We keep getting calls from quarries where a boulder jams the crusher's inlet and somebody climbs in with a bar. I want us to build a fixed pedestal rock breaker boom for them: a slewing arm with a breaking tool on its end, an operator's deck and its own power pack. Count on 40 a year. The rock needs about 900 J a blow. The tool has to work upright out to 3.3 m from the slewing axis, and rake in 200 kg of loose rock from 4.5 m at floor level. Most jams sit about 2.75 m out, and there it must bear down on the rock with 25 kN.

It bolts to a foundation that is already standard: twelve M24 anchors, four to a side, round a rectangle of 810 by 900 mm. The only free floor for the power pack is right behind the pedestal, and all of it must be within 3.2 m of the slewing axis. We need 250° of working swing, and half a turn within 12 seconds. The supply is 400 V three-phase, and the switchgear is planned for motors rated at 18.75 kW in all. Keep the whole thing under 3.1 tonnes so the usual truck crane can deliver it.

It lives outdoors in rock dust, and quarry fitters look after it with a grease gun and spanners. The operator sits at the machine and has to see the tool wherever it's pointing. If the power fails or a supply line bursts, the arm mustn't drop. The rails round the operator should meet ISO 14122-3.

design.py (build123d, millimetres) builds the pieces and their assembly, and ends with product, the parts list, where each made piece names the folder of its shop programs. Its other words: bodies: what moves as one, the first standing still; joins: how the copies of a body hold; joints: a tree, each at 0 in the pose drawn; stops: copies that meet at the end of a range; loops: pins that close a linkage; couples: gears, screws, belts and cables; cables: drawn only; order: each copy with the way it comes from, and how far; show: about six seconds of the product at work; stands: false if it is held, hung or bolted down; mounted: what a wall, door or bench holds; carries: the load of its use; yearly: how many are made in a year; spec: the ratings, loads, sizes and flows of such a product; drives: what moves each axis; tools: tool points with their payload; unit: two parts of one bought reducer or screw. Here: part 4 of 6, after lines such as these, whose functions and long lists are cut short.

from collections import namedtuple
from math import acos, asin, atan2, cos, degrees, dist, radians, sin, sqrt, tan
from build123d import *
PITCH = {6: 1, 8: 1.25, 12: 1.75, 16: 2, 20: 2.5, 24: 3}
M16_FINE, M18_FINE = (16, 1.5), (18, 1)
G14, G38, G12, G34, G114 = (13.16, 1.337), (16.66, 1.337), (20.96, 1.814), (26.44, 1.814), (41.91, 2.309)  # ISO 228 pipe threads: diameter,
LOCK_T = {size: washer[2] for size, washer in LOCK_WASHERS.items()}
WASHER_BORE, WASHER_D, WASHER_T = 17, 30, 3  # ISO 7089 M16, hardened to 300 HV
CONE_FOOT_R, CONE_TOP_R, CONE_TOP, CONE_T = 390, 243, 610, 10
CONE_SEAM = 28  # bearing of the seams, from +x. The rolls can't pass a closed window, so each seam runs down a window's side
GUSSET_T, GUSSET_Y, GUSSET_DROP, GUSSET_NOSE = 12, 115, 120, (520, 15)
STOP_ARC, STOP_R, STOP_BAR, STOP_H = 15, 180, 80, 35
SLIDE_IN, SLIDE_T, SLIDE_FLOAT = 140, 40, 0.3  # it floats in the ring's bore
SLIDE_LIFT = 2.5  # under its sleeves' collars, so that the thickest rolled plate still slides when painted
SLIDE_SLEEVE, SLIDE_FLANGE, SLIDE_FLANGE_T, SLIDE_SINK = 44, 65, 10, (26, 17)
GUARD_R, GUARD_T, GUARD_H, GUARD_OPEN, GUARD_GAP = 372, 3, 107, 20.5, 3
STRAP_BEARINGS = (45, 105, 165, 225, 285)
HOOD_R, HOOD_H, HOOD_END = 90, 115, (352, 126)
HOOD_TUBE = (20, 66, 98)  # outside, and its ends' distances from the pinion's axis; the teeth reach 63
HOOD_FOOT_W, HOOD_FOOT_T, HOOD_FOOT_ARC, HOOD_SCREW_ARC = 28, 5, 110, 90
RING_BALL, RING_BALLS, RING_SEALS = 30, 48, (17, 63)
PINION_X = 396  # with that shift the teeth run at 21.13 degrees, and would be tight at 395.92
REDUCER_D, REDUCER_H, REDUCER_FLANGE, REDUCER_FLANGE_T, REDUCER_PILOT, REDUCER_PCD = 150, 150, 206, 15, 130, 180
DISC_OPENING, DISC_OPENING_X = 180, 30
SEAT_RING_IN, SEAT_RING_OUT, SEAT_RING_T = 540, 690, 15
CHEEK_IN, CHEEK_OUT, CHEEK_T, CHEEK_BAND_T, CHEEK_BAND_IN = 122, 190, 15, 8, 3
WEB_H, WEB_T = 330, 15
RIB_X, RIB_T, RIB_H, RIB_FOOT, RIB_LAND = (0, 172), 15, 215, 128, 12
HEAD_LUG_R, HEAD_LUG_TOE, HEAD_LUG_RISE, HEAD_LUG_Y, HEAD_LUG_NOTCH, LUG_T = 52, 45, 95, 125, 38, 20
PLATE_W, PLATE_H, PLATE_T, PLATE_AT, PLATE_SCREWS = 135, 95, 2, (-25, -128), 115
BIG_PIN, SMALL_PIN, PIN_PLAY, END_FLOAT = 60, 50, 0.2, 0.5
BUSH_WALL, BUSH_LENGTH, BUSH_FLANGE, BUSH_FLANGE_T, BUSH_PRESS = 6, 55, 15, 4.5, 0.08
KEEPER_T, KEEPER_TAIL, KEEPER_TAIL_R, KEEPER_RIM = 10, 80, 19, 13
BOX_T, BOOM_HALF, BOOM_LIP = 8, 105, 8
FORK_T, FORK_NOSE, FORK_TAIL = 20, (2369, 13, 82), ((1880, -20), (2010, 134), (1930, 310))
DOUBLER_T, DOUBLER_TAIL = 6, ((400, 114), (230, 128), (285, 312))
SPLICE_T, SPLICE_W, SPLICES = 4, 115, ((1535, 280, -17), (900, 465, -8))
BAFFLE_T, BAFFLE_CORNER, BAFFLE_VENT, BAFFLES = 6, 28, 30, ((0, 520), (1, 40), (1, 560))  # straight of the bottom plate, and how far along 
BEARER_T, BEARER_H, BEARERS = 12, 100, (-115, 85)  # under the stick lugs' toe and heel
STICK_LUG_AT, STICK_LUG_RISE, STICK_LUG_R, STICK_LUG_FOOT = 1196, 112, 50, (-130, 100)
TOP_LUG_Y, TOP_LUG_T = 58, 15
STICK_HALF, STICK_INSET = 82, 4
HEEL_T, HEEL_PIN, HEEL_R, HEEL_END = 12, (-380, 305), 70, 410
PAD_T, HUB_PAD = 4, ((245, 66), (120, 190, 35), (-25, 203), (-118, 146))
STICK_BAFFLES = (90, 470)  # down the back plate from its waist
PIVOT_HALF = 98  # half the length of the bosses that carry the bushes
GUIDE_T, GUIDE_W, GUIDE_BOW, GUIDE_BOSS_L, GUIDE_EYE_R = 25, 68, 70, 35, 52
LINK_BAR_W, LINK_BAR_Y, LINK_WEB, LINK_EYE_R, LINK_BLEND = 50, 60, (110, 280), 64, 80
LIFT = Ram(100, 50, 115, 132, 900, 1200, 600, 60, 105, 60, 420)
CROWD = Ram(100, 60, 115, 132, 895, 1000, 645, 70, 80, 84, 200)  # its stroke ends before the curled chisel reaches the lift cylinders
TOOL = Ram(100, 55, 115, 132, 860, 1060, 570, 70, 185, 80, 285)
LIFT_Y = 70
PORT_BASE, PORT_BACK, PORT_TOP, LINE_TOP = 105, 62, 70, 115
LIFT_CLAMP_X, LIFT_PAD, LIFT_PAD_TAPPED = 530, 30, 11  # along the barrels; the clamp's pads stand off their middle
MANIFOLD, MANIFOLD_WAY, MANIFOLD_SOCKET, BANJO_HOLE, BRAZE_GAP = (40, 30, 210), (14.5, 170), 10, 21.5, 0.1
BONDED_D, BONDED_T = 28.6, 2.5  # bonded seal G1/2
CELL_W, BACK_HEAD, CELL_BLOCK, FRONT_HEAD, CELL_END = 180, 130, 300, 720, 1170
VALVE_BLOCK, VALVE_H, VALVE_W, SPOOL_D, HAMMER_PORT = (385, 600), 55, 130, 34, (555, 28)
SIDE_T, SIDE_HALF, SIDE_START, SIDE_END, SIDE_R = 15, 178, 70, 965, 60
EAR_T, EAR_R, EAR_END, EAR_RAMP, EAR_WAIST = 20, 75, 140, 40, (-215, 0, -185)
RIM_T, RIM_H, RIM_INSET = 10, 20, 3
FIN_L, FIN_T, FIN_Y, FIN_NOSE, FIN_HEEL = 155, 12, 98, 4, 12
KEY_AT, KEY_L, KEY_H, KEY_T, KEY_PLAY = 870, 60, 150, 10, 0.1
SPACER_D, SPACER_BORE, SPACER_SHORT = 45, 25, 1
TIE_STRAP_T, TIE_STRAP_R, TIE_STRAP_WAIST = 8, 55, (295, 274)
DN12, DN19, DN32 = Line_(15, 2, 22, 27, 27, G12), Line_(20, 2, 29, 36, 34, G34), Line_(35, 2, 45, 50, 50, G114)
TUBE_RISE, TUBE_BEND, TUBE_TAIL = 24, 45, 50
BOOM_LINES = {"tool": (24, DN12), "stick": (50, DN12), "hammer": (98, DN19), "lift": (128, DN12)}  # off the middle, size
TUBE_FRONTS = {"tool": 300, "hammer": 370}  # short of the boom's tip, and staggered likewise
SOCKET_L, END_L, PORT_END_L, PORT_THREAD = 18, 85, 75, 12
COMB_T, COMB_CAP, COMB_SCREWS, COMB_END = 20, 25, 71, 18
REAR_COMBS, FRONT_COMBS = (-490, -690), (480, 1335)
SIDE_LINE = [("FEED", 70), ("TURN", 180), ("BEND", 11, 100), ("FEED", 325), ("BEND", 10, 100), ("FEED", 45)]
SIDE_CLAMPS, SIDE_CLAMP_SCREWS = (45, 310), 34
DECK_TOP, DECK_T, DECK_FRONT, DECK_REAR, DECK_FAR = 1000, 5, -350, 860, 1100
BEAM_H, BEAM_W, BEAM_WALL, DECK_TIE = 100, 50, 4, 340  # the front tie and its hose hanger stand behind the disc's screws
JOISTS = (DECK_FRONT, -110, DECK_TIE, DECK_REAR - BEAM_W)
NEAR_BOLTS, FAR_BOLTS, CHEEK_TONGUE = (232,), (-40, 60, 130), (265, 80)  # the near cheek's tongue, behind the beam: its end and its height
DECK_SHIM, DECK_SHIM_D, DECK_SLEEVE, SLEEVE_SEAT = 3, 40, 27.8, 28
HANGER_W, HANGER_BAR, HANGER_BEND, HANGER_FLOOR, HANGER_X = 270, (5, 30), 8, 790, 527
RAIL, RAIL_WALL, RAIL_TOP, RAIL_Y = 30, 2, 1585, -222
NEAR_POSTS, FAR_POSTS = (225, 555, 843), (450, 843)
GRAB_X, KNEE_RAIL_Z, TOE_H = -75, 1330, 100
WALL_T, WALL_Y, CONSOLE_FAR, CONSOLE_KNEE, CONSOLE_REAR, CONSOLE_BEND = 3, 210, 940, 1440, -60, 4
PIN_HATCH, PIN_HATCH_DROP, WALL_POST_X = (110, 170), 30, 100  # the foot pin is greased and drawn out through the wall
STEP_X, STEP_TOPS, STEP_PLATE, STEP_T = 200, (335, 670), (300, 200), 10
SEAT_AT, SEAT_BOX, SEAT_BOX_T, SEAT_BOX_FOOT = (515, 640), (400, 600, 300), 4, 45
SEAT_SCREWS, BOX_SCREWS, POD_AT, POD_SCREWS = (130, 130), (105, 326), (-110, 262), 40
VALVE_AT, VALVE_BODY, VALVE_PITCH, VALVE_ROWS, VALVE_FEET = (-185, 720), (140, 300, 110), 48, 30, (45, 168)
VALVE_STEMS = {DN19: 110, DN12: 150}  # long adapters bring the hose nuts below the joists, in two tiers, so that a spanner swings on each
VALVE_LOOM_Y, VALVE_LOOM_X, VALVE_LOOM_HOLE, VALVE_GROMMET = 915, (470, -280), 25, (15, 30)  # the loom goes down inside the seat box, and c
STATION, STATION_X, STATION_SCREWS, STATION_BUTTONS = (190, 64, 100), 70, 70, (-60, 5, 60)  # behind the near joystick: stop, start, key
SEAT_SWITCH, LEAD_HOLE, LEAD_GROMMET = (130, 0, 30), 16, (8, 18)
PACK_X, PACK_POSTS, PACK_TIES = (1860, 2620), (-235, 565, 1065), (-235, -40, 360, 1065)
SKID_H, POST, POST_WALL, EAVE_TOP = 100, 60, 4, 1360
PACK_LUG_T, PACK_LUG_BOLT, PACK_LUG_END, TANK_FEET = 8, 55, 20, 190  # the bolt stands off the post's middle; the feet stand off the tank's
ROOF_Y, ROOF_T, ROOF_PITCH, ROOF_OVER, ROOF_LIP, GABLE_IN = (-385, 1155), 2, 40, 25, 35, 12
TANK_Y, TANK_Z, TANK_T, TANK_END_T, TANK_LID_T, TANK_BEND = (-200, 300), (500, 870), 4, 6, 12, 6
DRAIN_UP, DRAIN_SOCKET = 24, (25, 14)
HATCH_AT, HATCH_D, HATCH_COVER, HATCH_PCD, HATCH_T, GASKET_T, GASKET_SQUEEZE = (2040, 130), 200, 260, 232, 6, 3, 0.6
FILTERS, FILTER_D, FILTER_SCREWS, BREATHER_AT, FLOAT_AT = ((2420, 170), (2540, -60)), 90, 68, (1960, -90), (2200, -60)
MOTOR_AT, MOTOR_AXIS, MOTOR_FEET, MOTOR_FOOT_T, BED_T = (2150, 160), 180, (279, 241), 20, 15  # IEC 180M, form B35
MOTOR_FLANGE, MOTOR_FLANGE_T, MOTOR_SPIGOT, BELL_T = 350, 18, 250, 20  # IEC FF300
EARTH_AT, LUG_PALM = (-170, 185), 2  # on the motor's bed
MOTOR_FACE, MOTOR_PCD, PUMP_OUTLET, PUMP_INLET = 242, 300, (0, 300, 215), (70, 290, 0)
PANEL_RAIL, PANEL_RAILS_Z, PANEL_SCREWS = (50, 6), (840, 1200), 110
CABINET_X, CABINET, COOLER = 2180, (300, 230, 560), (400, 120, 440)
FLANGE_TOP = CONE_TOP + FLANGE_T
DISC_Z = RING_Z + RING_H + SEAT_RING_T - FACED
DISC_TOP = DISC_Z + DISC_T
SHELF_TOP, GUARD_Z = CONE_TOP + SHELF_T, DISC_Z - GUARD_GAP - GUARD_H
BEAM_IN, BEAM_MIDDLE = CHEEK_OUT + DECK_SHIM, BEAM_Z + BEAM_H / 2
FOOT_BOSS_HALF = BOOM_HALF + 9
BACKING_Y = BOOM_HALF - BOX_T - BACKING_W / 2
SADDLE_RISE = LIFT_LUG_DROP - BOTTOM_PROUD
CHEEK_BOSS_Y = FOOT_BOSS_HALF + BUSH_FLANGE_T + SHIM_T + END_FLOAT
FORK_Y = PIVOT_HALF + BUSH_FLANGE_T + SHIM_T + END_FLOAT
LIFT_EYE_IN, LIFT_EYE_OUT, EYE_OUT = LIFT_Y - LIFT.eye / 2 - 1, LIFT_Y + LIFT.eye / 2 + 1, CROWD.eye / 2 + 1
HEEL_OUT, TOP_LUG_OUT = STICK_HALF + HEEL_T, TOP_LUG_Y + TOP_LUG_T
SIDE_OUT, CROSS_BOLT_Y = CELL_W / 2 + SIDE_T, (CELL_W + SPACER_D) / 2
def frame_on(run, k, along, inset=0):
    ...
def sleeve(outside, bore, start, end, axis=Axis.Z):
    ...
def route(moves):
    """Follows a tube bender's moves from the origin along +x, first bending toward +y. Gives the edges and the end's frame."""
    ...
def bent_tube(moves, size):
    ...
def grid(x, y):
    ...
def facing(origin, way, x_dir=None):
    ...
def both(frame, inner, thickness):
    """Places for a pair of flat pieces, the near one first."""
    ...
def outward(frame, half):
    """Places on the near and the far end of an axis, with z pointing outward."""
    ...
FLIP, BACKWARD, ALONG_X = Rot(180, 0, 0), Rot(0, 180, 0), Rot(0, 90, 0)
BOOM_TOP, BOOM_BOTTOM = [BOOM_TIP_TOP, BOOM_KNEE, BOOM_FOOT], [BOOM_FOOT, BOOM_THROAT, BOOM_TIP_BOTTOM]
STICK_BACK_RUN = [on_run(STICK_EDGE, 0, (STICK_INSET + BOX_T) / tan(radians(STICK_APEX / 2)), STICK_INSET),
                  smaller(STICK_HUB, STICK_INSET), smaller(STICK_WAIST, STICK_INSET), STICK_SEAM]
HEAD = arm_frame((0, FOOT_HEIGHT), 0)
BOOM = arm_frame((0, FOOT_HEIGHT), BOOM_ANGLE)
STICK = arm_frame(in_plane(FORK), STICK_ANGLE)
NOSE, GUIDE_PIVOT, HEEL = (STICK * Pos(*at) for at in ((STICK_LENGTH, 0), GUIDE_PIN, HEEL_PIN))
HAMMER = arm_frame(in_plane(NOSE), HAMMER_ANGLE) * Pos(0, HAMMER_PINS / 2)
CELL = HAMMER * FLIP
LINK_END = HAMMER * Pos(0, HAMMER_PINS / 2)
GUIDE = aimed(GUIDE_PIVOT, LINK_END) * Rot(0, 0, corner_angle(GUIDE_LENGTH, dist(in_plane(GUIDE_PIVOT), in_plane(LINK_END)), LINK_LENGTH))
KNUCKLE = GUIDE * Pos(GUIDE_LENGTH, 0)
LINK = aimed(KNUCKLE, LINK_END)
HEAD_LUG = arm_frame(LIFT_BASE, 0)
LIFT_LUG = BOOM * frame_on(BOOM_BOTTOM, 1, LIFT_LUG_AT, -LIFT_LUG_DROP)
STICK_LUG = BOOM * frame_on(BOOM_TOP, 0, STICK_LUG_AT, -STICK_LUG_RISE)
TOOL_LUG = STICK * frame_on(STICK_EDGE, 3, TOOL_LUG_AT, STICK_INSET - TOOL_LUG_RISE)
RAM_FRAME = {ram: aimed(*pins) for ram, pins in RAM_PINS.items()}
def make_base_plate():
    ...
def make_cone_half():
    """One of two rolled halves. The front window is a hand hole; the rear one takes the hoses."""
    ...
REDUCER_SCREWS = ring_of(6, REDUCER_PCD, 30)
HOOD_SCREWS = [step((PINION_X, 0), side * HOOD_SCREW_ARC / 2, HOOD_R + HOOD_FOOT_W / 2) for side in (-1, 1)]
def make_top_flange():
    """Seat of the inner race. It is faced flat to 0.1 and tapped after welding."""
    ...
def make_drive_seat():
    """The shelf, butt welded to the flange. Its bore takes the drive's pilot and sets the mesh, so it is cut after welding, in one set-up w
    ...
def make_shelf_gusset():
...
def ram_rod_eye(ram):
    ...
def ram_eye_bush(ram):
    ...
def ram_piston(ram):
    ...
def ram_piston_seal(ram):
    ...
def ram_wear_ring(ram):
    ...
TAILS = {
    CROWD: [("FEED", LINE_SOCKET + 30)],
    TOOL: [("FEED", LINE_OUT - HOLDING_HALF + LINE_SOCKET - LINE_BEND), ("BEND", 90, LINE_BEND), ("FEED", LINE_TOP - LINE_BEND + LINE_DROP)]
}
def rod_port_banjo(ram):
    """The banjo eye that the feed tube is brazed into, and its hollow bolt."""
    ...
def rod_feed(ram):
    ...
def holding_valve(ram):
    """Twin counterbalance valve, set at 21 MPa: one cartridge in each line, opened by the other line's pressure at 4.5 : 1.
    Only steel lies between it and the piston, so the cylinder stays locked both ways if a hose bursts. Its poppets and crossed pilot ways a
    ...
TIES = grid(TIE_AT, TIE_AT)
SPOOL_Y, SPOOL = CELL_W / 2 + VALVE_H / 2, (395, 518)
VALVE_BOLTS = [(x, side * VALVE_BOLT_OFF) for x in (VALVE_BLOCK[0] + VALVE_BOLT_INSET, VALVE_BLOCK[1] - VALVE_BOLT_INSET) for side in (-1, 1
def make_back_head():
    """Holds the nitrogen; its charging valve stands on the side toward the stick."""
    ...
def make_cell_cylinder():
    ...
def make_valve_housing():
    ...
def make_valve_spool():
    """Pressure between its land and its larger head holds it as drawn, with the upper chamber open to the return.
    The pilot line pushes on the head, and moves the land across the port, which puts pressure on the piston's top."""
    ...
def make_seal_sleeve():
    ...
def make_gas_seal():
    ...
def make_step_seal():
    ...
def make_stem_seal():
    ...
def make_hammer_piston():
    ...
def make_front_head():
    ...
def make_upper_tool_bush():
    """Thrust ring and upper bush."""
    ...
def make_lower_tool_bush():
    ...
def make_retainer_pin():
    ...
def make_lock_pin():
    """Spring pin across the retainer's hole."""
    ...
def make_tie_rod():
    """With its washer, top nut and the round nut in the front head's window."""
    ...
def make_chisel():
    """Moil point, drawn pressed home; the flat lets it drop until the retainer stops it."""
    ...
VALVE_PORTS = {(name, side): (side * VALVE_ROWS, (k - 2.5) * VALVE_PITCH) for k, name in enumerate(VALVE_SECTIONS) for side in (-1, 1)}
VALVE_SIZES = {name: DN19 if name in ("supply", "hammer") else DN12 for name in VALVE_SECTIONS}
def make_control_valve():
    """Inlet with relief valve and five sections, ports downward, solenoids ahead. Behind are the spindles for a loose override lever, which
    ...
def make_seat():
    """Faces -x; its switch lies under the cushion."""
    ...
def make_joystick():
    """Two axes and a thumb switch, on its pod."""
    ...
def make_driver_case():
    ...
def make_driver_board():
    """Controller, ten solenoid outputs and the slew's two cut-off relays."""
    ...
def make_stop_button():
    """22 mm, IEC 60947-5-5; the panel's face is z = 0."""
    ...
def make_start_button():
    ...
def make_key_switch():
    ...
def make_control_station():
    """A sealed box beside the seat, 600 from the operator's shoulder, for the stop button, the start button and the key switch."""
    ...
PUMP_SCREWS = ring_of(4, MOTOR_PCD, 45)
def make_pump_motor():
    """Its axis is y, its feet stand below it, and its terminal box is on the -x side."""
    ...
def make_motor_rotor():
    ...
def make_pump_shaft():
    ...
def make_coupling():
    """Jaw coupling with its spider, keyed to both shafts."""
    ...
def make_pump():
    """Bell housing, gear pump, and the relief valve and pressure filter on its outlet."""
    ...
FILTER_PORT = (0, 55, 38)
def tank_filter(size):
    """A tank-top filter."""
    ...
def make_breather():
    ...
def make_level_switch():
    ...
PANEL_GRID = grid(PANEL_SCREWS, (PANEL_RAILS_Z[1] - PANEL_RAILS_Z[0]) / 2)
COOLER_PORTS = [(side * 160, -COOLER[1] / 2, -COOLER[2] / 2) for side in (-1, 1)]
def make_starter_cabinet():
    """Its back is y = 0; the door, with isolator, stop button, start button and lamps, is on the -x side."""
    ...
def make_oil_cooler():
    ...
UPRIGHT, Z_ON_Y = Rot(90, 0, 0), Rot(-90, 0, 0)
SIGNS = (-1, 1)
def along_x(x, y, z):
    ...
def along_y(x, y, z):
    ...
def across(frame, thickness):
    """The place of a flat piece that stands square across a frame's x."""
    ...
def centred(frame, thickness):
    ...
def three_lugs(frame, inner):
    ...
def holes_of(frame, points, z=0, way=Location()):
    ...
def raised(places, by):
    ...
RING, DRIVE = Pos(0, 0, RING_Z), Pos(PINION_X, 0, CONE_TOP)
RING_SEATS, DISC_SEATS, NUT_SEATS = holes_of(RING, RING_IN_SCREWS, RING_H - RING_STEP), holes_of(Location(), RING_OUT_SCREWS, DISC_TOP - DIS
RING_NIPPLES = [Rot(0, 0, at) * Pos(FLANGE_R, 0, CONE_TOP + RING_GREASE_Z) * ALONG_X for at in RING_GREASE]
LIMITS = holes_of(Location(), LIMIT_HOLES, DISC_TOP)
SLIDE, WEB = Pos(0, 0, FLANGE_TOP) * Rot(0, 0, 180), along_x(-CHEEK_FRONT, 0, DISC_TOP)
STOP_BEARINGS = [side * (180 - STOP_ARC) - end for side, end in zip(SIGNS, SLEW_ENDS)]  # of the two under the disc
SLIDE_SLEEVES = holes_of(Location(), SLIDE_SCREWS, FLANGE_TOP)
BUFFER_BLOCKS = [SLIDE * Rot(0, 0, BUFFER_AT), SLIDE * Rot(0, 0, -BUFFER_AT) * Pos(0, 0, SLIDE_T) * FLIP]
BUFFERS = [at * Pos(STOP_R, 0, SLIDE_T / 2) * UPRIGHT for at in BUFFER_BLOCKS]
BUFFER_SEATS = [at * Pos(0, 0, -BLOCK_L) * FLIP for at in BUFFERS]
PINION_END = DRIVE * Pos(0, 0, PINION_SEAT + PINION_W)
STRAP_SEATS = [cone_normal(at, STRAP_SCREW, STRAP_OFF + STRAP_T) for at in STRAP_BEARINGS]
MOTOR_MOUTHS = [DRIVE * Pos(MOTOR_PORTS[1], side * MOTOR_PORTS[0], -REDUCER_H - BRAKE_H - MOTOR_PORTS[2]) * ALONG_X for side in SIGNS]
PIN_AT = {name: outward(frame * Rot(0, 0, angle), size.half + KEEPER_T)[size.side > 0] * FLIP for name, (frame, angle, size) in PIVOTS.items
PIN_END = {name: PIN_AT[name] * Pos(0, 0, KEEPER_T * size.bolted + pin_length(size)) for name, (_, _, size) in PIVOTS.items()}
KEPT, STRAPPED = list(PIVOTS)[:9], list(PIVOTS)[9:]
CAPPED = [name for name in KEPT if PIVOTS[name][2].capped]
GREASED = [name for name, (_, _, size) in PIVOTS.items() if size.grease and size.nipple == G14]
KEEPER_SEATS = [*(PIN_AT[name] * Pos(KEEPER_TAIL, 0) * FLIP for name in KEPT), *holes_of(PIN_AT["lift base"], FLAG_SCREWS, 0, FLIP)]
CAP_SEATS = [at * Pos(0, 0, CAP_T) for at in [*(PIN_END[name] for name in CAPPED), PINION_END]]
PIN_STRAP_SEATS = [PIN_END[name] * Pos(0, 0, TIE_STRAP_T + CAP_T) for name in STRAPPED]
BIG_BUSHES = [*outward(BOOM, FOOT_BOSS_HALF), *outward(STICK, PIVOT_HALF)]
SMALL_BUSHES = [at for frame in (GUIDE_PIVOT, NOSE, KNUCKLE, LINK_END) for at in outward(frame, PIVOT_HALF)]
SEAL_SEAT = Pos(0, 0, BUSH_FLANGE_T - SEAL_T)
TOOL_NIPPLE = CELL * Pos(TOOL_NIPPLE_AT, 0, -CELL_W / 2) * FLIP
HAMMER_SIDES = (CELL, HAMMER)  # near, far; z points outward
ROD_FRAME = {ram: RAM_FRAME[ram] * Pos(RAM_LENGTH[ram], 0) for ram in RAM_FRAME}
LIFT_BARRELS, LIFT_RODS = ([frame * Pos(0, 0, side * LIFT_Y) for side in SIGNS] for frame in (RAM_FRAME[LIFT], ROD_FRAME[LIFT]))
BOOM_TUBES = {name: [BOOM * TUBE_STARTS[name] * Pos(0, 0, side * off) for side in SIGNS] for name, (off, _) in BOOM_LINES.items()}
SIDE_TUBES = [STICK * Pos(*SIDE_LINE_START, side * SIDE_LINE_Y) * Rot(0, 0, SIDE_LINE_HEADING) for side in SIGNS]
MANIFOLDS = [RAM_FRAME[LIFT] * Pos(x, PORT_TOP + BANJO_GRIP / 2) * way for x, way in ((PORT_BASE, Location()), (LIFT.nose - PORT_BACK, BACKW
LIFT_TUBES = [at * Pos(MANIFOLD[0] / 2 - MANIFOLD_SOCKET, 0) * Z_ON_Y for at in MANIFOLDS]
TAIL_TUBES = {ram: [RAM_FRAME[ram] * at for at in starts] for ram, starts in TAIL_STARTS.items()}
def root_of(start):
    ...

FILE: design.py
def tip_of(start, moves):
    return start * route(moves)[1] * ALONG_X


BOOM_ROOTS = {name: [root_of(at) for at in starts] for name, starts in BOOM_TUBES.items()}
BOOM_TIPS = {name: [tip_of(at, BOOM_ROUTES[name]) for at in starts] for name, starts in BOOM_TUBES.items()}
SIDE_ROOTS, SIDE_TIPS = [root_of(at) for at in SIDE_TUBES], [tip_of(at, SIDE_LINE) for at in SIDE_TUBES]
LIFT_TIPS = [tip_of(at, moves) for at, moves in zip(LIFT_TUBES, (RAISE_ROUTE, LOWER_ROUTE))]
RAM_TIPS = {ram: [tip_of(at, TAILS[ram]) for at in starts] for ram, starts in TAIL_TUBES.items()}
SMALL_ENDS = [*(at for name in ("stick", "tool", "lift") for at in BOOM_ROOTS[name] + BOOM_TIPS[name]), *LIFT_TIPS, *RAM_TIPS[CROWD], *RAM_TIPS[TOOL]]
LARGE_ENDS = [*BOOM_ROOTS["hammer"], *BOOM_TIPS["hammer"], *SIDE_ROOTS, *SIDE_TIPS]

# Tube clamps: x along the tubes, y toward the plate that carries them.
REAR_CLAMPS, FRONT_CLAMPS = ([BOOM * frame_on(BOOM_TOP, k, along, -TUBE_RISE) for along in places] for k, places in ((1, REAR_COMBS), (0, FRONT_COMBS)))
STICK_CLAMPS = [tube * route(SIDE_LINE[:3])[1] * Pos(along, 0) * way for tube, way in zip(SIDE_TUBES, (Z_ON_Y, UPRIGHT)) for along in SIDE_CLAMPS]
CLAMP_SCREWS = [across(at * FLIP, 0) * Pos(side * off, COMB_CAP) * Z_ON_Y for clamps, off in ((REAR_CLAMPS + FRONT_CLAMPS, COMB_SCREWS), (STICK_CLAMPS, SIDE_CLAMP_SCREWS))
                for at in clamps for side in SIGNS]
CLAMPED = {name: REAR_CLAMPS + (FRONT_CLAMPS if name in TUBE_FRONTS else []) for name in BOOM_LINES}
BOOM_LINERS = {name: [at * Pos(0, 0, side * BOOM_LINES[name][0]) * ALONG_X for side in SIGNS for at in clamps] for name, clamps in CLAMPED.items()}
LIFT_CLAMP = RAM_FRAME[LIFT] * Pos(LIFT_CLAMP_X, LIFT_PAD_TOP + COMB_CAP)
LIFT_CLAMP_SCREWS = [LIFT_CLAMP * Pos(0, COMB_CAP, side * (LIFT_Y - LIFT_PAD)) * Z_ON_Y for side in SIGNS]
SMALL_LINERS = [*(at for name in ("stick", "tool", "lift") for at in BOOM_LINERS[name]), LIFT_CLAMP * ALONG_X]
LARGE_LINERS = BOOM_LINERS["hammer"] + [at * ALONG_X for at in STICK_CLAMPS]
BANJOS = [at * Pos(0, BANJO_GRIP / 2, side * LIFT_Y) * Z_ON_Y for at in MANIFOLDS for side in SIGNS]
HAMMER_MOUTHS = [CELL * Pos(HAMMER_PORT[0], CELL_W / 2 + VALVE_H, -side * HAMMER_PORT[1]) * Z_ON_Y for side in SIGNS]

POSTS = [*((x, RAIL_Y) for x in NEAR_POSTS), *((x, FAR_Y) for x in FAR_POSTS), *((x, WALL_POST_Y) for x in (WALL_POST_X, NEAR_POSTS[-1])), (GRAB_X, FAR_Y)]
DECK_SEATS = [facing((x, side * CHEEK_OUT, BEAM_MIDDLE), (0, side, 0)) for side, bolts in zip(SIGNS, (NEAR_BOLTS, FAR_BOLTS)) for x in bolts]  # on the cheeks
DECK_BOLTS, DECK_NUT = raised(DECK_SEATS, DECK_SHIM + BEAM_W), DECK_SEATS[0] * Pos(0, 0, -CHEEK_T) * FLIP
VALVE, SEAT = Pos(*VALVE_AT, DECK_TOP), Pos(*SEAT_AT, DECK_TOP + SEAT_BOX[2])
STATION_FOOT = SEAT * Pos(*STATION_AT)
BUTTONS = [STATION_FOOT * Pos(x, 0, STATION[2]) for x in STATION_BUTTONS]
UNDER_SEAT = SEAT * Pos(0, 0, -SEAT_BOX_T) * FLIP
VALVE_MOUTHS = {key: VALVE * Pos(*at) * FLIP for key, at in VALVE_PORTS.items()}

TANK = along_x(*TANK_MIDDLE, TANK_Z[0])
TANK_ENDS = outward(TANK, TANK_L / 2 - TANK_END_T)[1:] + [TANK * Pos(0, 0, TANK_END_T - TANK_L / 2) * BACKWARD]
# Where the pairs of lugs meet: the tank's point outward, the roof's inward.
TANK_JOINTS = [Pos(x, TANK_MIDDLE[1] + side * TANK_FEET, BEARER_TOP + PACK_LUG_T) * Rot(0, 0, way) for x, way in zip(PACK_X, (180, 0)) for side in SIGNS]
ROOF_JOINTS = [Pos(x, y, POST_TOP + PACK_LUG_T) * Rot(0, 0, way) for x, way in zip(PACK_X, (0, 180)) for y in PACK_POSTS]
PACK_JOINTS = TANK_JOINTS + ROOF_JOINTS
PACK_BOLTS = [at * Pos(PACK_LUG_BOLT, 0) * way for joints, way in ((TANK_JOINTS, Location()), (ROOF_JOINTS, FLIP)) for at in joints]
PUMP_MOTOR = Pos(*MOTOR_AT, SKID_H + BED_T + MOTOR_AXIS)
PUMP = PUMP_MOTOR * Pos(0, MOTOR_FACE)
EARTH = Pos(*MOTOR_AT, SKID_H + BED_T) * Pos(*EARTH_AT)
HATCH = Pos(*HATCH_AT, LID_TOP + GASKET_T - GASKET_SQUEEZE)
DRAINS = [at * Pos(0, DRAIN_UP, TANK_END_T) for at in TANK_ENDS]
PANEL_FACES = [Pos(CABINET_X, y + POST / 2, sum(PANEL_RAILS_Z) / 2) for y in PACK_POSTS[1:]]  # the cabinet's, the cooler's
PANEL_BOLTS = [at * Pos(x, PANEL_RAIL[1], z) * Z_ON_Y for at in PANEL_FACES for x, z in PANEL_GRID]
SUCTION_PORTS = [Pos(*FILTERS[0], LID_TOP) * Pos(*FILTER_PORT) * Z_ON_Y, PUMP * Pos(*PUMP_INLET) * ALONG_X]
PACK_MOUTHS = {
    "return": Pos(*FILTERS[1], LID_TOP) * Pos(*FILTER_PORT) * Z_ON_Y,
    "outlet": PUMP * Pos(*PUMP_OUTLET),
    "hot": PANEL_FACES[1] * Pos(*COOLER_PORTS[0]) * FLIP,
    "cooled": PANEL_FACES[1] * Pos(*COOLER_PORTS[1]) * FLIP,
}
SMALL_VALVE_PORTS, LARGE_VALVE_PORTS = ([at for (name, _), at in VALVE_MOUTHS.items() if VALVE_SIZES[name] == size] for size in (DN12, DN19))
LARGE_PORTS = [*HAMMER_MOUTHS, *PACK_MOUTHS.values()]


def copies(piece, places):
    return [at * piece for at in places]


if __name__ == "__main__":
    assembly = Compound(children=[
        Location() * make_base_plate(),  # Base plate-1
        *copies(make_cone_half(), (Rot(0, 0, CONE_SEAM + half) for half in (0, 180))),  # Cone half
        Pos(0, 0, CONE_TOP) * make_top_flange(),  # Top flange-1
        *copies(make_shelf_gusset(), both(Pos(0, 0, CONE_TOP) * UPRIGHT, GUSSET_Y, GUSSET_T)),  # Shelf gusset
        *copies(make_slew_stop(), (SLIDE * Pos(0, 0, SLIDE_T), *(Rot(0, 0, at) * Pos(0, 0, DISC_Z - STOP_H) for at in STOP_BEARINGS))),  # Slew stop
        SLIDE * make_stop_slide(),  # Stop slide-1
        *copies(make_slide_sleeve(), SLIDE_SLEEVES),  # Slide sleeve
        *copies(cap_screw(16, 60), raised(SLIDE_SLEEVES, SLIDE_T + SLIDE_LIFT + SLIDE_FLANGE_T - SLIDE_SINK[1])),  # Slide screw
        *copies(make_buffer_block(), BUFFER_BLOCKS),  # Buffer block
        *copies(make_slew_buffer(), BUFFERS),  # Slew buffer
        *copies(cap_screw(12, 100), BUFFER_SEATS),  # Buffer screw
        Pos(0, 0, FLANGE_TOP) * Rot(0, 0, CAM_START) * make_limit_cam(),  # Limit cam-1
        Pos(0, 0, CONE_TOP) * make_drive_seat(),  # Drive seat-1
        Pos(0, 0, SHELF_TOP + HOOD_H / 2) * make_pinion_hood(),  # Pinion hood-1
        Pos(0, 0, SHELF_TOP + HOOD_H) * make_pinion_lid(),  # Pinion lid-1
        Pos(PINION_X, 0, SHELF_TOP) * make_hood_foot(),  # Hood foot-1
        Pos(PINION_X, 0, SHELF_TOP + HOOD_H / 2) * ALONG_X * make_hood_tube(),  # Hood tube-1
        Pos(PINION_X + HOOD_TUBE[2], 0, SHELF_TOP + HOOD_H / 2) * ALONG_X * grease_nipple(G14, 14),  # Hood nipple-1
        *copies(hex_bolt(8, 20), holes_of(Location(), HOOD_SCREWS, SHELF_TOP + HOOD_FOOT_T)),  # Hood screw
        Rot(0, 0, CONE_SEAM + 180) * make_window_trim(),  # Window trim-1
        *copies(grease_nipple(G14, 14), RING_NIPPLES),  # Ring nipple
        *copies(make_guard_half(), (Pos(0, 0, GUARD_Z) * Rot(0, 0, start) for start in (GUARD_OPEN, 180))),  # Guard half
        *copies(make_guard_floor(), (Pos(0, 0, GUARD_Z - GUARD_T), Pos(0, 0, GUARD_Z) * FLIP)),  # Guard floor
        *copies(make_guard_strap(), (Rot(0, 0, at) * UPRIGHT for at in STRAP_BEARINGS)),  # Guard strap
        *copies(hex_bolt(8, 16), STRAP_SEATS),  # Strap screw

        RING * make_ring_inner(),  # Ring inner-1
        RING * make_ring_outer(),  # Ring outer-1
        RING * make_ring_balls(),  # Ring balls-1
        *copies(make_ring_seal(), (RING * Pos(0, 0, z) for z in RING_SEALS)),  # Ring seal
        *copies(sleeve(WASHER_D, WASHER_BORE, 0, WASHER_T), RING_SEATS + DISC_SEATS + NUT_SEATS),  # Ring washer
        *copies(cap_screw(16, 100), raised(RING_SEATS, WASHER_T)),  # Ring screw
        *copies(cap_screw(16, 120), raised(DISC_SEATS, WASHER_T)),  # Disc screw
        *copies(make_hex_nut(), raised(NUT_SEATS, WASHER_T)),  # Disc nut
        DRIVE * make_reducer_housing(),  # Reducer housing-1
        *copies(make_reducer_bearing(), (DRIVE * Pos(0, 0, z) for z in REDUCER_BEARINGS)),  # Reducer bearing
        DRIVE * make_reducer_output(),  # Reducer output-1
        DRIVE * make_reducer_sun(),  # Reducer sun-1
        DRIVE * make_brake_housing(),  # Slew brake-1
        DRIVE * make_motor_housing(),  # Slew motor-1
        DRIVE * make_motor_shaft(),  # Slew motor shaft-1
        DRIVE * Pos(0, 0, PINION_SEAT) * make_pinion(),  # Pinion-1
        PINION_END * make_small_cap(),  # Pinion cap-1
        *copies(cap_screw(12, 35), holes_of(DRIVE, REDUCER_SCREWS, -REDUCER_FLANGE_T, FLIP)),  # Reducer screw

        Pos(0, 0, DISC_Z) * make_head_disc(),  # Head disc-1
        Pos(0, 0, DISC_Z - SEAT_RING_T) * make_seat_ring(),  # Seat ring-1
        Pos(DISC_OPENING_X, 0, DISC_TOP) * make_disc_trim(),  # Disc trim-1
        *copies(make_limit_switch(), LIMITS),  # Limit switch
        *copies(make_key_hole_plug(), holes_of(Location(), KEY_HOLES, DISC_TOP)),  # Key hole plug
        *copies(make_inner_cheek(), both(HEAD, CHEEK_IN, CHEEK_T)),  # Inner cheek
        *copies(make_cheek_band(), (HEAD * Pos(0, 0, side * (CHEEK_IN + CHEEK_OUT) / 2) for side in SIGNS)),  # Cheek band
        HEAD * Pos(0, 0, -CHEEK_OUT) * make_near_cheek(),  # Near cheek-1
        HEAD * Pos(0, 0, CHEEK_OUT - CHEEK_T) * make_far_cheek(),  # Far cheek-1
        *copies(make_cheek_boss(), outward(HEAD, CHEEK_BOSS_Y)),  # Cheek boss
        WEB * make_head_web(),  # Head web-1
        *copies(grommet(LEAD_HOLE, *LEAD_GROMMET, WEB_T), holes_of(WEB, WEB_HOLES, WEB_T)),  # Web grommet
        *copies(make_head_rib(), (facing((x + RIB_T / 2, -CHEEK_OUT, DISC_TOP), (-1, 0, 0), (0, -1, 0)) for x in RIB_X)),  # Head rib
        *copies(make_deck_rib(), (along_x(x - RIB_T / 2, CHEEK_OUT, DISC_TOP) for x in RIB_X)),  # Deck rib
        *copies(make_head_lug(), three_lugs(HEAD_LUG, HEAD_LUG_Y)),  # Head lug
        *copies(make_head_lug_boss(), outward(HEAD_LUG, LIFT_EYE_OUT)),  # Head lug boss
        *copies(make_middle_boss(), (centred(at, 2 * LIFT_EYE_IN) for at in (HEAD_LUG, LIFT_LUG))),  # Middle boss
        HEAD * Pos(0, 0, -CHEEK_OUT - PLATE_T) * make_rating_plate(),  # Rating plate-1
        *copies(cap_screw(6, 12), holes_of(HEAD, PLATE_HOLES, -CHEEK_OUT - PLATE_T, FLIP)),  # Plate screw

        *copies(make_boom_side(), both(BOOM, BOOM_HALF - BOX_T, BOX_T)),  # Boom side
        BOOM * make_boom_top(),  # Boom top-1
        BOOM * make_boom_bottom(),  # Boom bottom-1
        BOOM * make_boom_cap(),  # Boom cap-1
        *copies(make_top_backing(), (BOOM * Pos(0, 0, side * BACKING_Y) for side in SIGNS)),  # Top backing
        *copies(make_bottom_backing(), (BOOM * Pos(0, 0, side * BACKING_Y) for side in SIGNS)),  # Bottom backing
        across(BOOM * frame_on(BOOM_BOTTOM, *BAFFLES[0], BOX_T), BAFFLE_T) * make_foot_baffle(),  # Foot baffle-1
        across(BOOM * frame_on(BOOM_BOTTOM, *BAFFLES[1], BOX_T), BAFFLE_T) * make_knee_baffle(),  # Knee baffle-1
        across(BOOM * frame_on(BOOM_BOTTOM, *BAFFLES[2], BOX_T), BAFFLE_T) * make_lug_baffle(),  # Lug baffle-1
        across(BOOM * frame_on(BOOM_BOTTOM, 1, BOOM_END_AT, BOX_T), BAFFLE_T) * make_boom_end(),  # Boom end-1
        *copies(make_lug_bearer(), (across(STICK_LUG * Pos(x, STICK_LUG_RISE + BOX_T), BEARER_T) for x in BEARERS)),  # Lug bearer
        centred(BOOM, 2 * FOOT_BOSS_HALF) * make_foot_boss(),  # Foot boss-1
        *copies(make_foot_doubler(), both(BOOM, BOOM_HALF, DOUBLER_T)),  # Foot doubler
        *copies(make_knee_strap(), both(BOOM, BOOM_HALF, SPLICE_T)),  # Knee strap
        *copies(make_front_strap(), both(BOOM, BOOM_HALF, SPLICE_T)),  # Front strap
        *copies(make_fork_cheek(), both(BOOM, BOOM_HALF, FORK_T)),  # Fork cheek

        LIFT_LUG * Pos(0, SADDLE_RISE) * UPRIGHT * make_saddle(),  # Saddle-1
        *copies(make_lift_lug(), both(LIFT_LUG, LIFT_EYE_OUT, LUG_T)),  # Lift lug
        centred(LIFT_LUG, LUG_T) * make_middle_lug(),  # Middle lug-1
        *copies(make_stick_lug(), both(STICK_LUG, TOP_LUG_Y, TOP_LUG_T)),  # Stick lug
        *copies(make_top_lug_boss(), outward(STICK_LUG, EYE_OUT) + outward(TOOL_LUG, EYE_OUT)),  # Top lug boss

        *copies(make_stick_side(), both(STICK, STICK_HALF - BOX_T, BOX_T)),  # Stick side
        STICK * make_stick_front(),  # Stick front-1
        STICK * make_stick_back(),  # Stick back-1
        across(STICK * frame_on(STICK_BACK_RUN, 2, STICK_BAFFLES[0], BOX_T), BAFFLE_T) * make_upper_baffle(),  # Upper baffle-1
        across(STICK * frame_on(STICK_BACK_RUN, 2, STICK_BAFFLES[1], BOX_T), BAFFLE_T) * make_lower_baffle(),  # Lower baffle-1
        *copies(make_heel_plate(), both(STICK, STICK_HALF, HEEL_T)),  # Heel plate
        *copies(make_hub_pad(), both(STICK, HEEL_OUT, PAD_T)),  # Hub pad
        *copies(make_nose_pad(), both(STICK, STICK_HALF, PAD_T)),  # Nose pad
        centred(STICK, 2 * PIVOT_HALF) * make_hub_boss(),  # Hub boss-1
        *copies(make_nose_boss(), (centred(at, 2 * PIVOT_HALF) for at in (GUIDE_PIVOT, NOSE, LINK_END))),  # Nose boss
        *copies(make_heel_boss(), outward(HEEL, EYE_OUT)),  # Heel boss
        *copies(make_tool_lug(), both(TOOL_LUG, TOP_LUG_Y, TOP_LUG_T)),  # Tool lug
        *copies(make_guide_link(), both(GUIDE, FORK_Y + GUIDE_BOSS_L - GUIDE_T, GUIDE_T)),  # Guide link
        *copies(make_guide_boss(), outward(GUIDE, FORK_Y) + outward(KNUCKLE, FORK_Y)),  # Guide boss
        *copies(make_link_bar(), both(LINK, LINK_BAR_Y, LUG_T)),  # Link bar
        LINK * Pos(LINK_WEB[0], BOX_T / 2) * UPRIGHT * make_link_web(),  # Link web-1
        *copies(make_link_eye(), outward(KNUCKLE, EYE_OUT)),  # Link eye

        *copies(make_big_bush(), BIG_BUSHES),  # Big bush
        *copies(make_small_bush(), SMALL_BUSHES),  # Small bush
        *copies(dust_seal(BIG_PIN), (at * SEAL_SEAT for at in BIG_BUSHES)),  # Big seal
        *copies(dust_seal(SMALL_PIN), (at * SEAL_SEAT for at in SMALL_BUSHES)),  # Small seal
        *copies(pivot_shim(BIG_PIN), raised(BIG_BUSHES, BUSH_FLANGE_T)),  # Big shim
        *copies(pivot_shim(SMALL_PIN), raised(SMALL_BUSHES, BUSH_FLANGE_T)),  # Small shim
        PIN_AT["foot"] * make_foot_pin(),  # Foot pin-1
        PIN_AT["stick"] * make_stick_pin(),  # Stick pin-1
        PIN_AT["lift base"] * Pos(0, 0, KEEPER_T) * make_lift_base_pin(),  # Lift base pin-1
        PIN_AT["lift rod"] * make_lift_rod_pin(),  # Lift rod pin-1
        PIN_AT["heel"] * make_heel_pin(),  # Heel pin-1
        *copies(make_top_lug_pin(), (PIN_AT["stick base"], PIN_AT["tool base"])),  # Top lug pin
        *copies(make_link_pin(), (PIN_AT["guide"], PIN_AT["knuckle"])),  # Link pin
        *copies(make_hammer_pin(), (PIN_AT[name] for name in STRAPPED)),  # Hammer pin
        *copies(make_big_keeper(), (PIN_AT[name] for name in KEPT[:2])),  # Big keeper
        PIN_AT["lift base"] * make_bolted_keeper(),  # Bolted keeper-1
        *copies(make_small_keeper(), (PIN_AT[name] for name in KEPT[3:])),  # Small keeper
        *copies(lock_washer(12), KEEPER_SEATS),  # Keeper washer
        *copies(hex_bolt(12, 25), raised(KEEPER_SEATS, LOCK_T[12])),  # Keeper screw
        PIN_END["foot"] * make_big_cap(),  # Big cap-1
        *copies(make_small_cap(), (PIN_END[name] for name in CAPPED[1:])),  # Small cap
        *copies(lock_washer(16), CAP_SEATS),  # Cap washer
        *copies(hex_bolt(16, 35), raised(CAP_SEATS, LOCK_T[16])),  # Cap screw
        CELL * Pos(0, 0, SIDE_OUT + EAR_T + END_FLOAT) * make_pin_strap(),  # Pin strap-1
        *copies(make_small_cap(), (PIN_END[name] * Pos(0, 0, TIE_STRAP_T) for name in STRAPPED)),  # Strap cap
        *copies(lock_washer(16), PIN_STRAP_SEATS),  # Pin strap washer
        *copies(hex_bolt(16, 45), raised(PIN_STRAP_SEATS, LOCK_T[16])),  # Pin strap screw
        PIN_AT["foot"] * FLIP * grease_nipple(G38, 17),  # Foot nipple-1
        *copies(grease_nipple(G14, 14), (PIN_AT[name] * FLIP for name in GREASED)),  # Grease nipple

        *copies(ram_barrel(LIFT), LIFT_BARRELS),  # Lift barrel
        *copies(ram_gland(LIFT), LIFT_BARRELS),  # Lift gland
        *copies(ram_rod_seal(LIFT), LIFT_BARRELS),  # Lift rod seal
        *copies(ram_wiper(LIFT), LIFT_BARRELS),  # Lift wiper
        *copies(ram_rod(LIFT), LIFT_RODS),  # Lift rod
        *copies(ram_rod_eye(LIFT), LIFT_RODS),  # Lift rod eye
        *copies(ram_piston(LIFT), LIFT_RODS),  # Lift piston
        *copies(ram_piston_seal(LIFT), LIFT_RODS),  # Lift piston seal
        *copies(ram_wear_ring(LIFT), LIFT_RODS),  # Lift wear ring
        *copies(ram_eye_bush(LIFT), LIFT_BARRELS + LIFT_RODS),  # Lift eye bush
        RAM_FRAME[CROWD] * ram_barrel(CROWD),  # Stick barrel-1
        RAM_FRAME[CROWD] * ram_gland(CROWD),  # Stick gland-1
        RAM_FRAME[CROWD] * ram_rod_seal(CROWD),  # Stick rod seal-1
        RAM_FRAME[CROWD] * ram_wiper(CROWD),  # Stick wiper-1
        RAM_FRAME[CROWD] * holding_valve(CROWD),  # Stick holding valve-1
        RAM_FRAME[CROWD] * rod_port_banjo(CROWD),  # Stick banjo-1
        RAM_FRAME[CROWD] * Pos(0, LINE_TOP) * rod_feed(CROWD),  # Stick rod feed-1
        *copies(bent_tube(TAILS[CROWD], DN12), TAIL_TUBES[CROWD]),  # Stick base feed
        ROD_FRAME[CROWD] * ram_rod(CROWD),  # Stick rod-1
        ROD_FRAME[CROWD] * ram_rod_eye(CROWD),  # Stick rod eye-1
        ROD_FRAME[CROWD] * ram_piston(CROWD),  # Stick piston-1
        ROD_FRAME[CROWD] * ram_piston_seal(CROWD),  # Stick piston seal-1
        ROD_FRAME[CROWD] * ram_wear_ring(CROWD),  # Stick wear ring-1
        *copies(ram_eye_bush(CROWD), (RAM_FRAME[CROWD], ROD_FRAME[CROWD])),  # Stick eye bush
        RAM_FRAME[TOOL] * ram_barrel(TOOL),  # Tool barrel-1
        RAM_FRAME[TOOL] * ram_gland(TOOL),  # Tool gland-1
        RAM_FRAME[TOOL] * ram_rod_seal(TOOL),  # Tool rod seal-1
        RAM_FRAME[TOOL] * ram_wiper(TOOL),  # Tool wiper-1
        RAM_FRAME[TOOL] * holding_valve(TOOL),  # Tool holding valve-1
        RAM_FRAME[TOOL] * rod_port_banjo(TOOL),  # Tool banjo-1
        RAM_FRAME[TOOL] * Pos(0, LINE_TOP) * rod_feed(TOOL),  # Tool rod feed-1
        *copies(bent_tube(TAILS[TOOL], DN12), TAIL_TUBES[TOOL]),  # Tool base feed
        ROD_FRAME[TOOL] * ram_rod(TOOL),  # Tool rod-1
        ROD_FRAME[TOOL] * ram_rod_eye(TOOL),  # Tool rod eye-1
        ROD_FRAME[TOOL] * ram_piston(TOOL),  # Tool piston-1
        ROD_FRAME[TOOL] * ram_piston_seal(TOOL),  # Tool piston seal-1
        ROD_FRAME[TOOL] * ram_wear_ring(TOOL),  # Tool wear ring-1
        *copies(ram_eye_bush(TOOL), (RAM_FRAME[TOOL], ROD_FRAME[TOOL])),  # Tool eye bush

        *copies(make_side_plate(), both(HAMMER, CELL_W / 2, SIDE_T)),  # Side plate
        *copies(make_side_ear(), (side * Pos(0, 0, SIDE_OUT) for side in HAMMER_SIDES)),  # Side ear
        *copies(make_side_rim(), (side * Pos(0, 0, SIDE_OUT + RIM_H / 2) for side in HAMMER_SIDES)),  # Side rim
        *copies(make_side_fin(), (side * Pos(EAR_END, a * FIN_Y + FIN_T / 2, SIDE_OUT) * UPRIGHT for side in HAMMER_SIDES for a in SIGNS)),  # Side fin
        *copies(make_side_key(), (side * Pos(KEY_AT, 0, (CELL_W - KEY_T) / 2) * UPRIGHT for side in HAMMER_SIDES)),  # Side key
        *copies(make_cross_spacer(), holes_of(HAMMER, CROSS_HOLES, (SPACER_SHORT - CELL_W) / 2)),  # Cross spacer
        *copies(lock_washer(24), holes_of(HAMMER, CROSS_HOLES, SIDE_OUT) + holes_of(HAMMER, CROSS_HOLES, -SIDE_OUT, FLIP)),  # Cross washer
        *copies(hex_bolt(24, 240), holes_of(HAMMER, CROSS_HOLES, SIDE_OUT + LOCK_T[24])),  # Cross bolt
        *copies(make_dome_nut(), holes_of(HAMMER, CROSS_HOLES, -SIDE_OUT - LOCK_T[24], FLIP)),  # Dome nut
        CELL * make_back_head(),  # Back head-1
        CELL * make_cell_cylinder(),  # Hammer cylinder-1
        CELL * make_front_head(),  # Front head-1
        TOOL_NIPPLE * grease_nipple(G14, 14),  # Tool nipple-1
        CELL * make_valve_housing(),  # Hammer valve-1
        *copies(hex_bolt(12, 80), (CELL * Pos(x, CELL_W / 2 + VALVE_H, z) * Rot(-90, 0, 0) for x, z in VALVE_BOLTS)),  # Valve bolt
        CELL * Pos(0, SPOOL_Y) * make_valve_spool(),  # Hammer spool-1
        CELL * make_seal_sleeve(),  # Seal sleeve-1
        CELL * make_gas_seal(),  # Gas seal-1
        CELL * make_step_seal(),  # Step seal-1
        CELL * make_stem_seal(),  # Stem seal-1
        CELL * make_upper_tool_bush(),  # Upper tool bush-1
        CELL * make_lower_tool_bush(),  # Lower tool bush-1
        CELL * make_retainer_pin(),  # Retainer pin-1
        CELL * make_lock_pin(),  # Lock pin-1
        *copies(make_tie_rod(), (CELL * Pos(0, y, z) for y, z in TIES)),  # Tie rod
        CELL * make_hammer_piston(),  # Hammer piston-1
        CELL * make_chisel(),  # Chisel-1

        *copies(make_stick_tube(), BOOM_TUBES["stick"]),  # Stick tube
        *copies(make_tool_tube(), BOOM_TUBES["tool"]),  # Tool tube
        *copies(make_hammer_tube(), BOOM_TUBES["hammer"]),  # Hammer tube
        *copies(make_lift_tube(), BOOM_TUBES["lift"]),  # Lift tube
        *copies(make_side_tube(), SIDE_TUBES),  # Side tube
        *copies(make_rear_clamp_base(), (across(at, COMB_T) for at in REAR_CLAMPS)),  # Rear clamp base
        *copies(make_rear_clamp_cap(), (across(at * FLIP, COMB_T) for at in REAR_CLAMPS)),  # Rear clamp cap
        *copies(make_front_clamp_base(), (across(at, COMB_T) for at in FRONT_CLAMPS)),  # Front clamp base
        *copies(make_front_clamp_cap(), (across(at * FLIP, COMB_T) for at in FRONT_CLAMPS)),  # Front clamp cap
        *copies(make_side_clamp_base(), (across(at, COMB_T) for at in STICK_CLAMPS)),  # Side clamp base
        *copies(make_side_clamp_cap(), (across(at * FLIP, COMB_T) for at in STICK_CLAMPS)),  # Side clamp cap
        *copies(clamp_liner(DN12), SMALL_LINERS),  # Small liner
        *copies(clamp_liner(DN19), LARGE_LINERS),  # Large liner
        *copies(hex_bolt(8, 40), CLAMP_SCREWS),  # Clamp screw
        *copies(make_lift_clamp(), (across(LIFT_CLAMP * way, COMB_T) for way in (Location(), FLIP))),  # Lift clamp
        *copies(hex_bolt(8, 60), LIFT_CLAMP_SCREWS),  # Lift clamp screw
        *copies(make_lift_manifold(), MANIFOLDS),  # Lift manifold
        LIFT_TUBES[0] * make_raise_tube(),  # Raise tube-1
        LIFT_TUBES[1] * make_lower_tube(),  # Lower tube-1
        *copies(make_banjo_bolt(), BANJOS),  # Banjo bolt
        *copies(sleeve(BONDED_D, BANJO_HOLE, 0, BONDED_T), raised(BANJOS, -BONDED_T) + raised(BANJOS, -BANJO_GRIP)),  # Bonded seal
        *copies(make_screw_plug(), raised(MANIFOLDS, MANIFOLD[2] / 2) + DRAINS),  # Screw plug
        *copies(tube_end(DN12), SMALL_ENDS),  # Small union
        *copies(tube_end(DN19), LARGE_ENDS),  # Large union
        *copies(port_end(DN12), MOTOR_MOUTHS),  # Small adapter
        *copies(port_end(DN19), LARGE_PORTS),  # Large adapter
        *copies(port_end(DN12, VALVE_STEMS[DN12]), SMALL_VALVE_PORTS),  # Small long adapter
        *copies(port_end(DN19, VALVE_STEMS[DN19]), LARGE_VALVE_PORTS),  # Large long adapter
        *copies(port_end(DN32), SUCTION_PORTS),  # Suction adapter

        along_x(NEAR_BEAM_X, -BEAM_Y, BEAM_MIDDLE) * make_near_beam(),  # Near beam-1
        along_x(DECK_FRONT, BEAM_Y, BEAM_MIDDLE) * make_inner_beam(),  # Inner beam-1
        along_x(DECK_FRONT, FAR_Y, BEAM_MIDDLE) * make_outer_beam(),  # Outer beam-1
        *copies(make_deck_tie(), (along_y(x + BEAM_W / 2, -BEAM_IN, BEAM_MIDDLE) for x in JOISTS[2:])),  # Deck tie
        *copies(make_deck_joist(), (along_y(x + BEAM_W / 2, BEAM_OUT, BEAM_MIDDLE) for x in JOISTS)),  # Deck joist
        Pos(0, 0, DECK_TOP - DECK_T) * make_deck_plate(),  # Deck plate-1
        Pos(*LOOM_HOLE, DECK_TOP) * grommet(LOOM_D, *LOOM_GROMMET, DECK_T),  # Loom grommet-1
        *copies(grommet(VALVE_LOOM_HOLE, *VALVE_GROMMET, DECK_T), holes_of(Location(), VALVE_LOOM_HOLES, DECK_TOP)),  # Valve grommet
        along_x(CONDUIT_ENDS[0], VALVE_LOOM_Y, CONDUIT_Z) * make_loom_conduit(),  # Loom conduit-1
        *copies(make_conduit_bush(), (facing((x, VALVE_LOOM_Y, CONDUIT_Z), (way, 0, 0), (0, 1, 0)) for x, way in zip(CONDUIT_ENDS, (1, -1)))),  # Conduit bush
        *copies(make_deck_sleeve(), raised(DECK_SEATS, DECK_SHIM)),  # Deck sleeve
        *copies(sleeve(DECK_SHIM_D, WASHER_BORE, 0, DECK_SHIM), DECK_SEATS),  # Deck shim
        *copies(lock_washer(16), [*DECK_BOLTS, DECK_NUT]),  # Deck washer
        *copies(cap_screw(16, 70), raised(DECK_BOLTS[1:], LOCK_T[16])),  # Deck screw
        DECK_BOLTS[0] * Pos(0, 0, LOCK_T[16]) * hex_bolt(16, 100),  # Deck bolt-1
        DECK_NUT * Pos(0, 0, LOCK_T[16]) * make_hex_nut(),  # Deck bolt nut-1
        *copies(make_hose_hanger(), (Pos(HANGER_X, BEAM_Y) * UPRIGHT, along_x(DECK_TIE + BEAM_W / 2, 0, 0))),  # Hose hanger
        *copies(make_rail_post(), holes_of(Location(), POSTS, DECK_TOP)),  # Rail post
        along_x(NEAR_POSTS[0] - RAIL / 2, RAIL_Y, RAIL_TOP - RAIL / 2) * make_near_rail(),  # Near rail-1
        along_x(FAR_POSTS[0] - RAIL / 2, FAR_Y, RAIL_TOP - RAIL / 2) * make_far_rail(),  # Far rail-1
        along_x(CONSOLE_REAR, WALL_POST_Y, RAIL_TOP - RAIL / 2) * make_wall_rail(),  # Wall rail-1
        *copies(make_rear_rail(), (along_y(NEAR_POSTS[-1], WALL_POST_Y + RAIL / 2, z) for z in (RAIL_TOP - RAIL / 2, KNEE_RAIL_Z))),  # Rear rail
        along_y(NEAR_POSTS[-1], RAIL_Y + RAIL / 2, RAIL_TOP - RAIL / 2) * make_landing_rail(),  # Landing rail-1
        along_y(GRAB_X, CONSOLE_FAR, RAIL_TOP - RAIL / 2) * make_grab_rail(),  # Grab rail-1
        along_x(NEAR_POSTS[-1], WALL_POST_Y + RAIL / 2, DECK_TOP) * make_toe_board(),  # Toe board-1
        Pos(0, WALL_Y + WALL_T) * UPRIGHT * make_cab_wall(),  # Cab wall-1
        Pos(0, CONSOLE_Y) * UPRIGHT * make_console(),  # Console-1
        Pos(0, CONSOLE_FAR) * UPRIGHT * make_console_side(),  # Console side-1
        Pos(STEP_X, FAR_Y, STEP_TOPS[0] - 2 * STEP_T) * make_step_hanger(),  # Step hanger-1
        *copies(make_step(), (Pos(STEP_X, FAR_Y, top - STEP_T) for top in STEP_TOPS)),  # Step
        along_x(*SEAT_AT, DECK_TOP) * make_seat_box(),  # Seat box-1
        *copies(hex_bolt(8, 20), holes_of(Location(), SEAT_BOX_SCREWS, DECK_TOP + SEAT_BOX_T)),  # Seat box screw
        SEAT * Pos(*SEAT_SWITCH[:2]) * grommet(LEAD_HOLE, *LEAD_GROMMET, SEAT_BOX_T),  # Seat grommet-1
        SEAT * make_seat(),  # Seat-1
        *copies(make_joystick(), (SEAT * Pos(POD_AT[0], side * POD_AT[1]) for side in SIGNS)),  # Joystick
        *copies(hex_bolt(8, 20), holes_of(SEAT, grid(*SEAT_SCREWS) + POD_HOLES + STATION_HOLES, -SEAT_BOX_T, FLIP)),  # Seat screw
        UNDER_SEAT * make_driver_case(),  # Driver case-1
        UNDER_SEAT * make_driver_board(),  # Driver board-1
        *copies(cap_screw(6, 16), holes_of(UNDER_SEAT, DRIVER_HOLES, 4)),  # Driver screw
        *copies(lock_nut(6), holes_of(SEAT, DRIVER_HOLES)),  # Driver nut
        VALVE * make_control_valve(),  # Control valve-1
        *copies(hex_bolt(8, 30), holes_of(VALVE, grid(*VALVE_FEET), 12)),  # Valve screw
        *copies(lock_nut(8), holes_of(Location(), VALVE_SCREWS + SEAT_BOX_SCREWS, DECK_TOP - DECK_T, FLIP)),  # Deck nut
        STATION_FOOT * make_control_station(),  # Control station-1
        BUTTONS[0] * make_stop_button(),  # Stop button-1
        BUTTONS[1] * make_start_button(),  # Start button-1
        BUTTONS[2] * make_key_switch(),  # Key switch-1

        *copies(make_skid_rail(), (along_y(x, PACK_POSTS[0] - POST, SKID_H / 2) for x in PACK_X)),  # Skid rail

        *copies(make_skid_tie(), (along_x(PACK_X[0] + POST / 2, y, SKID_H / 2) for y in PACK_TIES)),  # Skid tie
        *copies(make_pack_post(), (Pos(x, y, SKID_H) for x in PACK_X for y in PACK_POSTS)),  # Pack post
        *copies(make_tank_bearer(), (along_y(x, PACK_POSTS[0] + POST / 2, BEARER_TOP - POST / 2) for x in PACK_X)),  # Tank bearer
        *copies(make_pack_lug(), raised(PACK_JOINTS, -PACK_LUG_T) + PACK_JOINTS),  # Pack lug
        *copies(hex_bolt(12, 35), raised(PACK_BOLTS, PACK_LUG_T)),  # Pack bolt
        *copies(lock_nut(12), (at * Pos(0, 0, -PACK_LUG_T) * FLIP for at in PACK_BOLTS)),  # Pack nut
        *copies(make_eave_rail(), (along_y(x, ROOF_Y[0] + GABLE_IN / 2, EAVE_TOP - POST / 2) for x in PACK_X)),  # Eave rail
        *copies(make_panel_rail(), (along_y(PACK_MIDDLE, y + POST / 2, z) * Rot(0, 0, 180) for y in PACK_POSTS[1:] for z in PANEL_RAILS_Z)),  # Panel rail
        *copies(make_gable(), (centred(Pos(PACK_MIDDLE, y, EAVE_TOP) * UPRIGHT, WALL_T) for y in (ROOF_Y[0] + GABLE_IN, sum(ROOF_Y) / 2, ROOF_Y[1] - GABLE_IN))),  # Gable
        *copies(make_roof_sheet(), (Pos(PACK_MIDDLE, ROOF_Y[0] + k * ROOF_L, EAVE_TOP) * UPRIGHT for k in (0.5, 1.5))),  # Roof sheet
        TANK * make_tank_shell(),  # Tank shell-1
        *copies(make_tank_end(), TANK_ENDS),  # Tank end
        Pos(*TANK_MIDDLE, TANK_Z[1]) * make_tank_lid(),  # Tank lid-1
        *copies(sleeve(DRAIN_SOCKET[0], M16_FINE[0], -DRAIN_SOCKET[1], 0), DRAINS),  # Drain socket
        Pos(*HATCH_AT, LID_TOP - GASKET_SQUEEZE / 2) * make_hatch_gasket(),  # Hatch gasket-1
        HATCH * make_hatch_cover(),  # Hatch cover-1
        *copies(hex_bolt(8, 20), holes_of(HATCH, HATCH_SCREWS, HATCH_T)),  # Hatch screw
        Pos(*FILTERS[0], LID_TOP) * tank_filter(DN32),  # Suction strainer-1
        Pos(*FILTERS[1], LID_TOP) * tank_filter(DN19),  # Return filter-1
        *copies(hex_bolt(8, 20), holes_of(Location(), FILTER_HOLES, LID_TOP + 10)),  # Filter screw
        Pos(*BREATHER_AT, LID_TOP) * make_breather(),  # Breather-1
        Pos(*FLOAT_AT, LID_TOP) * make_level_switch(),  # Level switch-1
        Pos(*MOTOR_AT, SKID_H) * make_motor_bed(),  # Motor bed-1
        EARTH * make_earth_lug(),  # Earth lug-1
        EARTH * Pos(0, 0, LUG_PALM) * hex_bolt(8, 16),  # Earth screw-1
        PUMP_MOTOR * make_pump_motor(),  # Pump motor-1
        *copies(hex_bolt(12, 35), holes_of(PUMP_MOTOR, MOTOR_HOLES, MOTOR_FOOT_T - MOTOR_AXIS)),  # Motor screw
        PUMP_MOTOR * make_motor_rotor(),  # Motor rotor-1
        PUMP * make_coupling(),  # Coupling-1
        PUMP * make_pump(),  # Pump-1
        PUMP * make_pump_shaft(),  # Pump shaft-1
        *copies(hex_bolt(16, 35), (PUMP * Pos(x, -MOTOR_FLANGE_T, z) * UPRIGHT for x, z in PUMP_SCREWS)),  # Pump screw
        PANEL_FACES[0] * make_starter_cabinet(),  # Starter cabinet-1
        PANEL_FACES[1] * make_oil_cooler(),  # Oil cooler-1
        *copies(hex_bolt(8, 20), PANEL_BOLTS),  # Panel screw
    ])


# ================================================================ What the pieces are
GREEN, RED, YELLOW, GOLD, DARK, PALE = (f"{colour} paint" for colour in ("#1fa32b", "#d21f2c", "#dcc23a", "#c9a84e", "#3c3c44", "#dcdcd6"))
S355, S235, ALLOY, WEAR, BRONZE = "structural steel S355", "mild steel S235", "alloy steel 42CrMo4", "wear steel 450 HB", "phosphor bronze"


def made(material, finish, *names, folder=None):
    return {name: {"folder": folder or name.lower().replace(" ", "_"), "material": material, "finish": finish} for name in names}


def bought(what, finish, *names, material="steel C45", **more):
    return {name: {"bought": what, "finish": finish, "material": material, **more} for name in names}


def thread(size, start, end, male=False):
    d, pitch = size if isinstance(size, tuple) else (size, PITCH[size])
    return {"male": male, "d": d, "pitch": pitch, "from": list(start), "to": list(end)}


def tapped(size, points, z, depth):
    return [thread(size, (x, y, z), (x, y, z + depth)) for x, y in points]


def stud(size, start=0, length=PORT_THREAD):
    return [thread(size, (0, 0, start), (0, 0, start - length), male=True)]
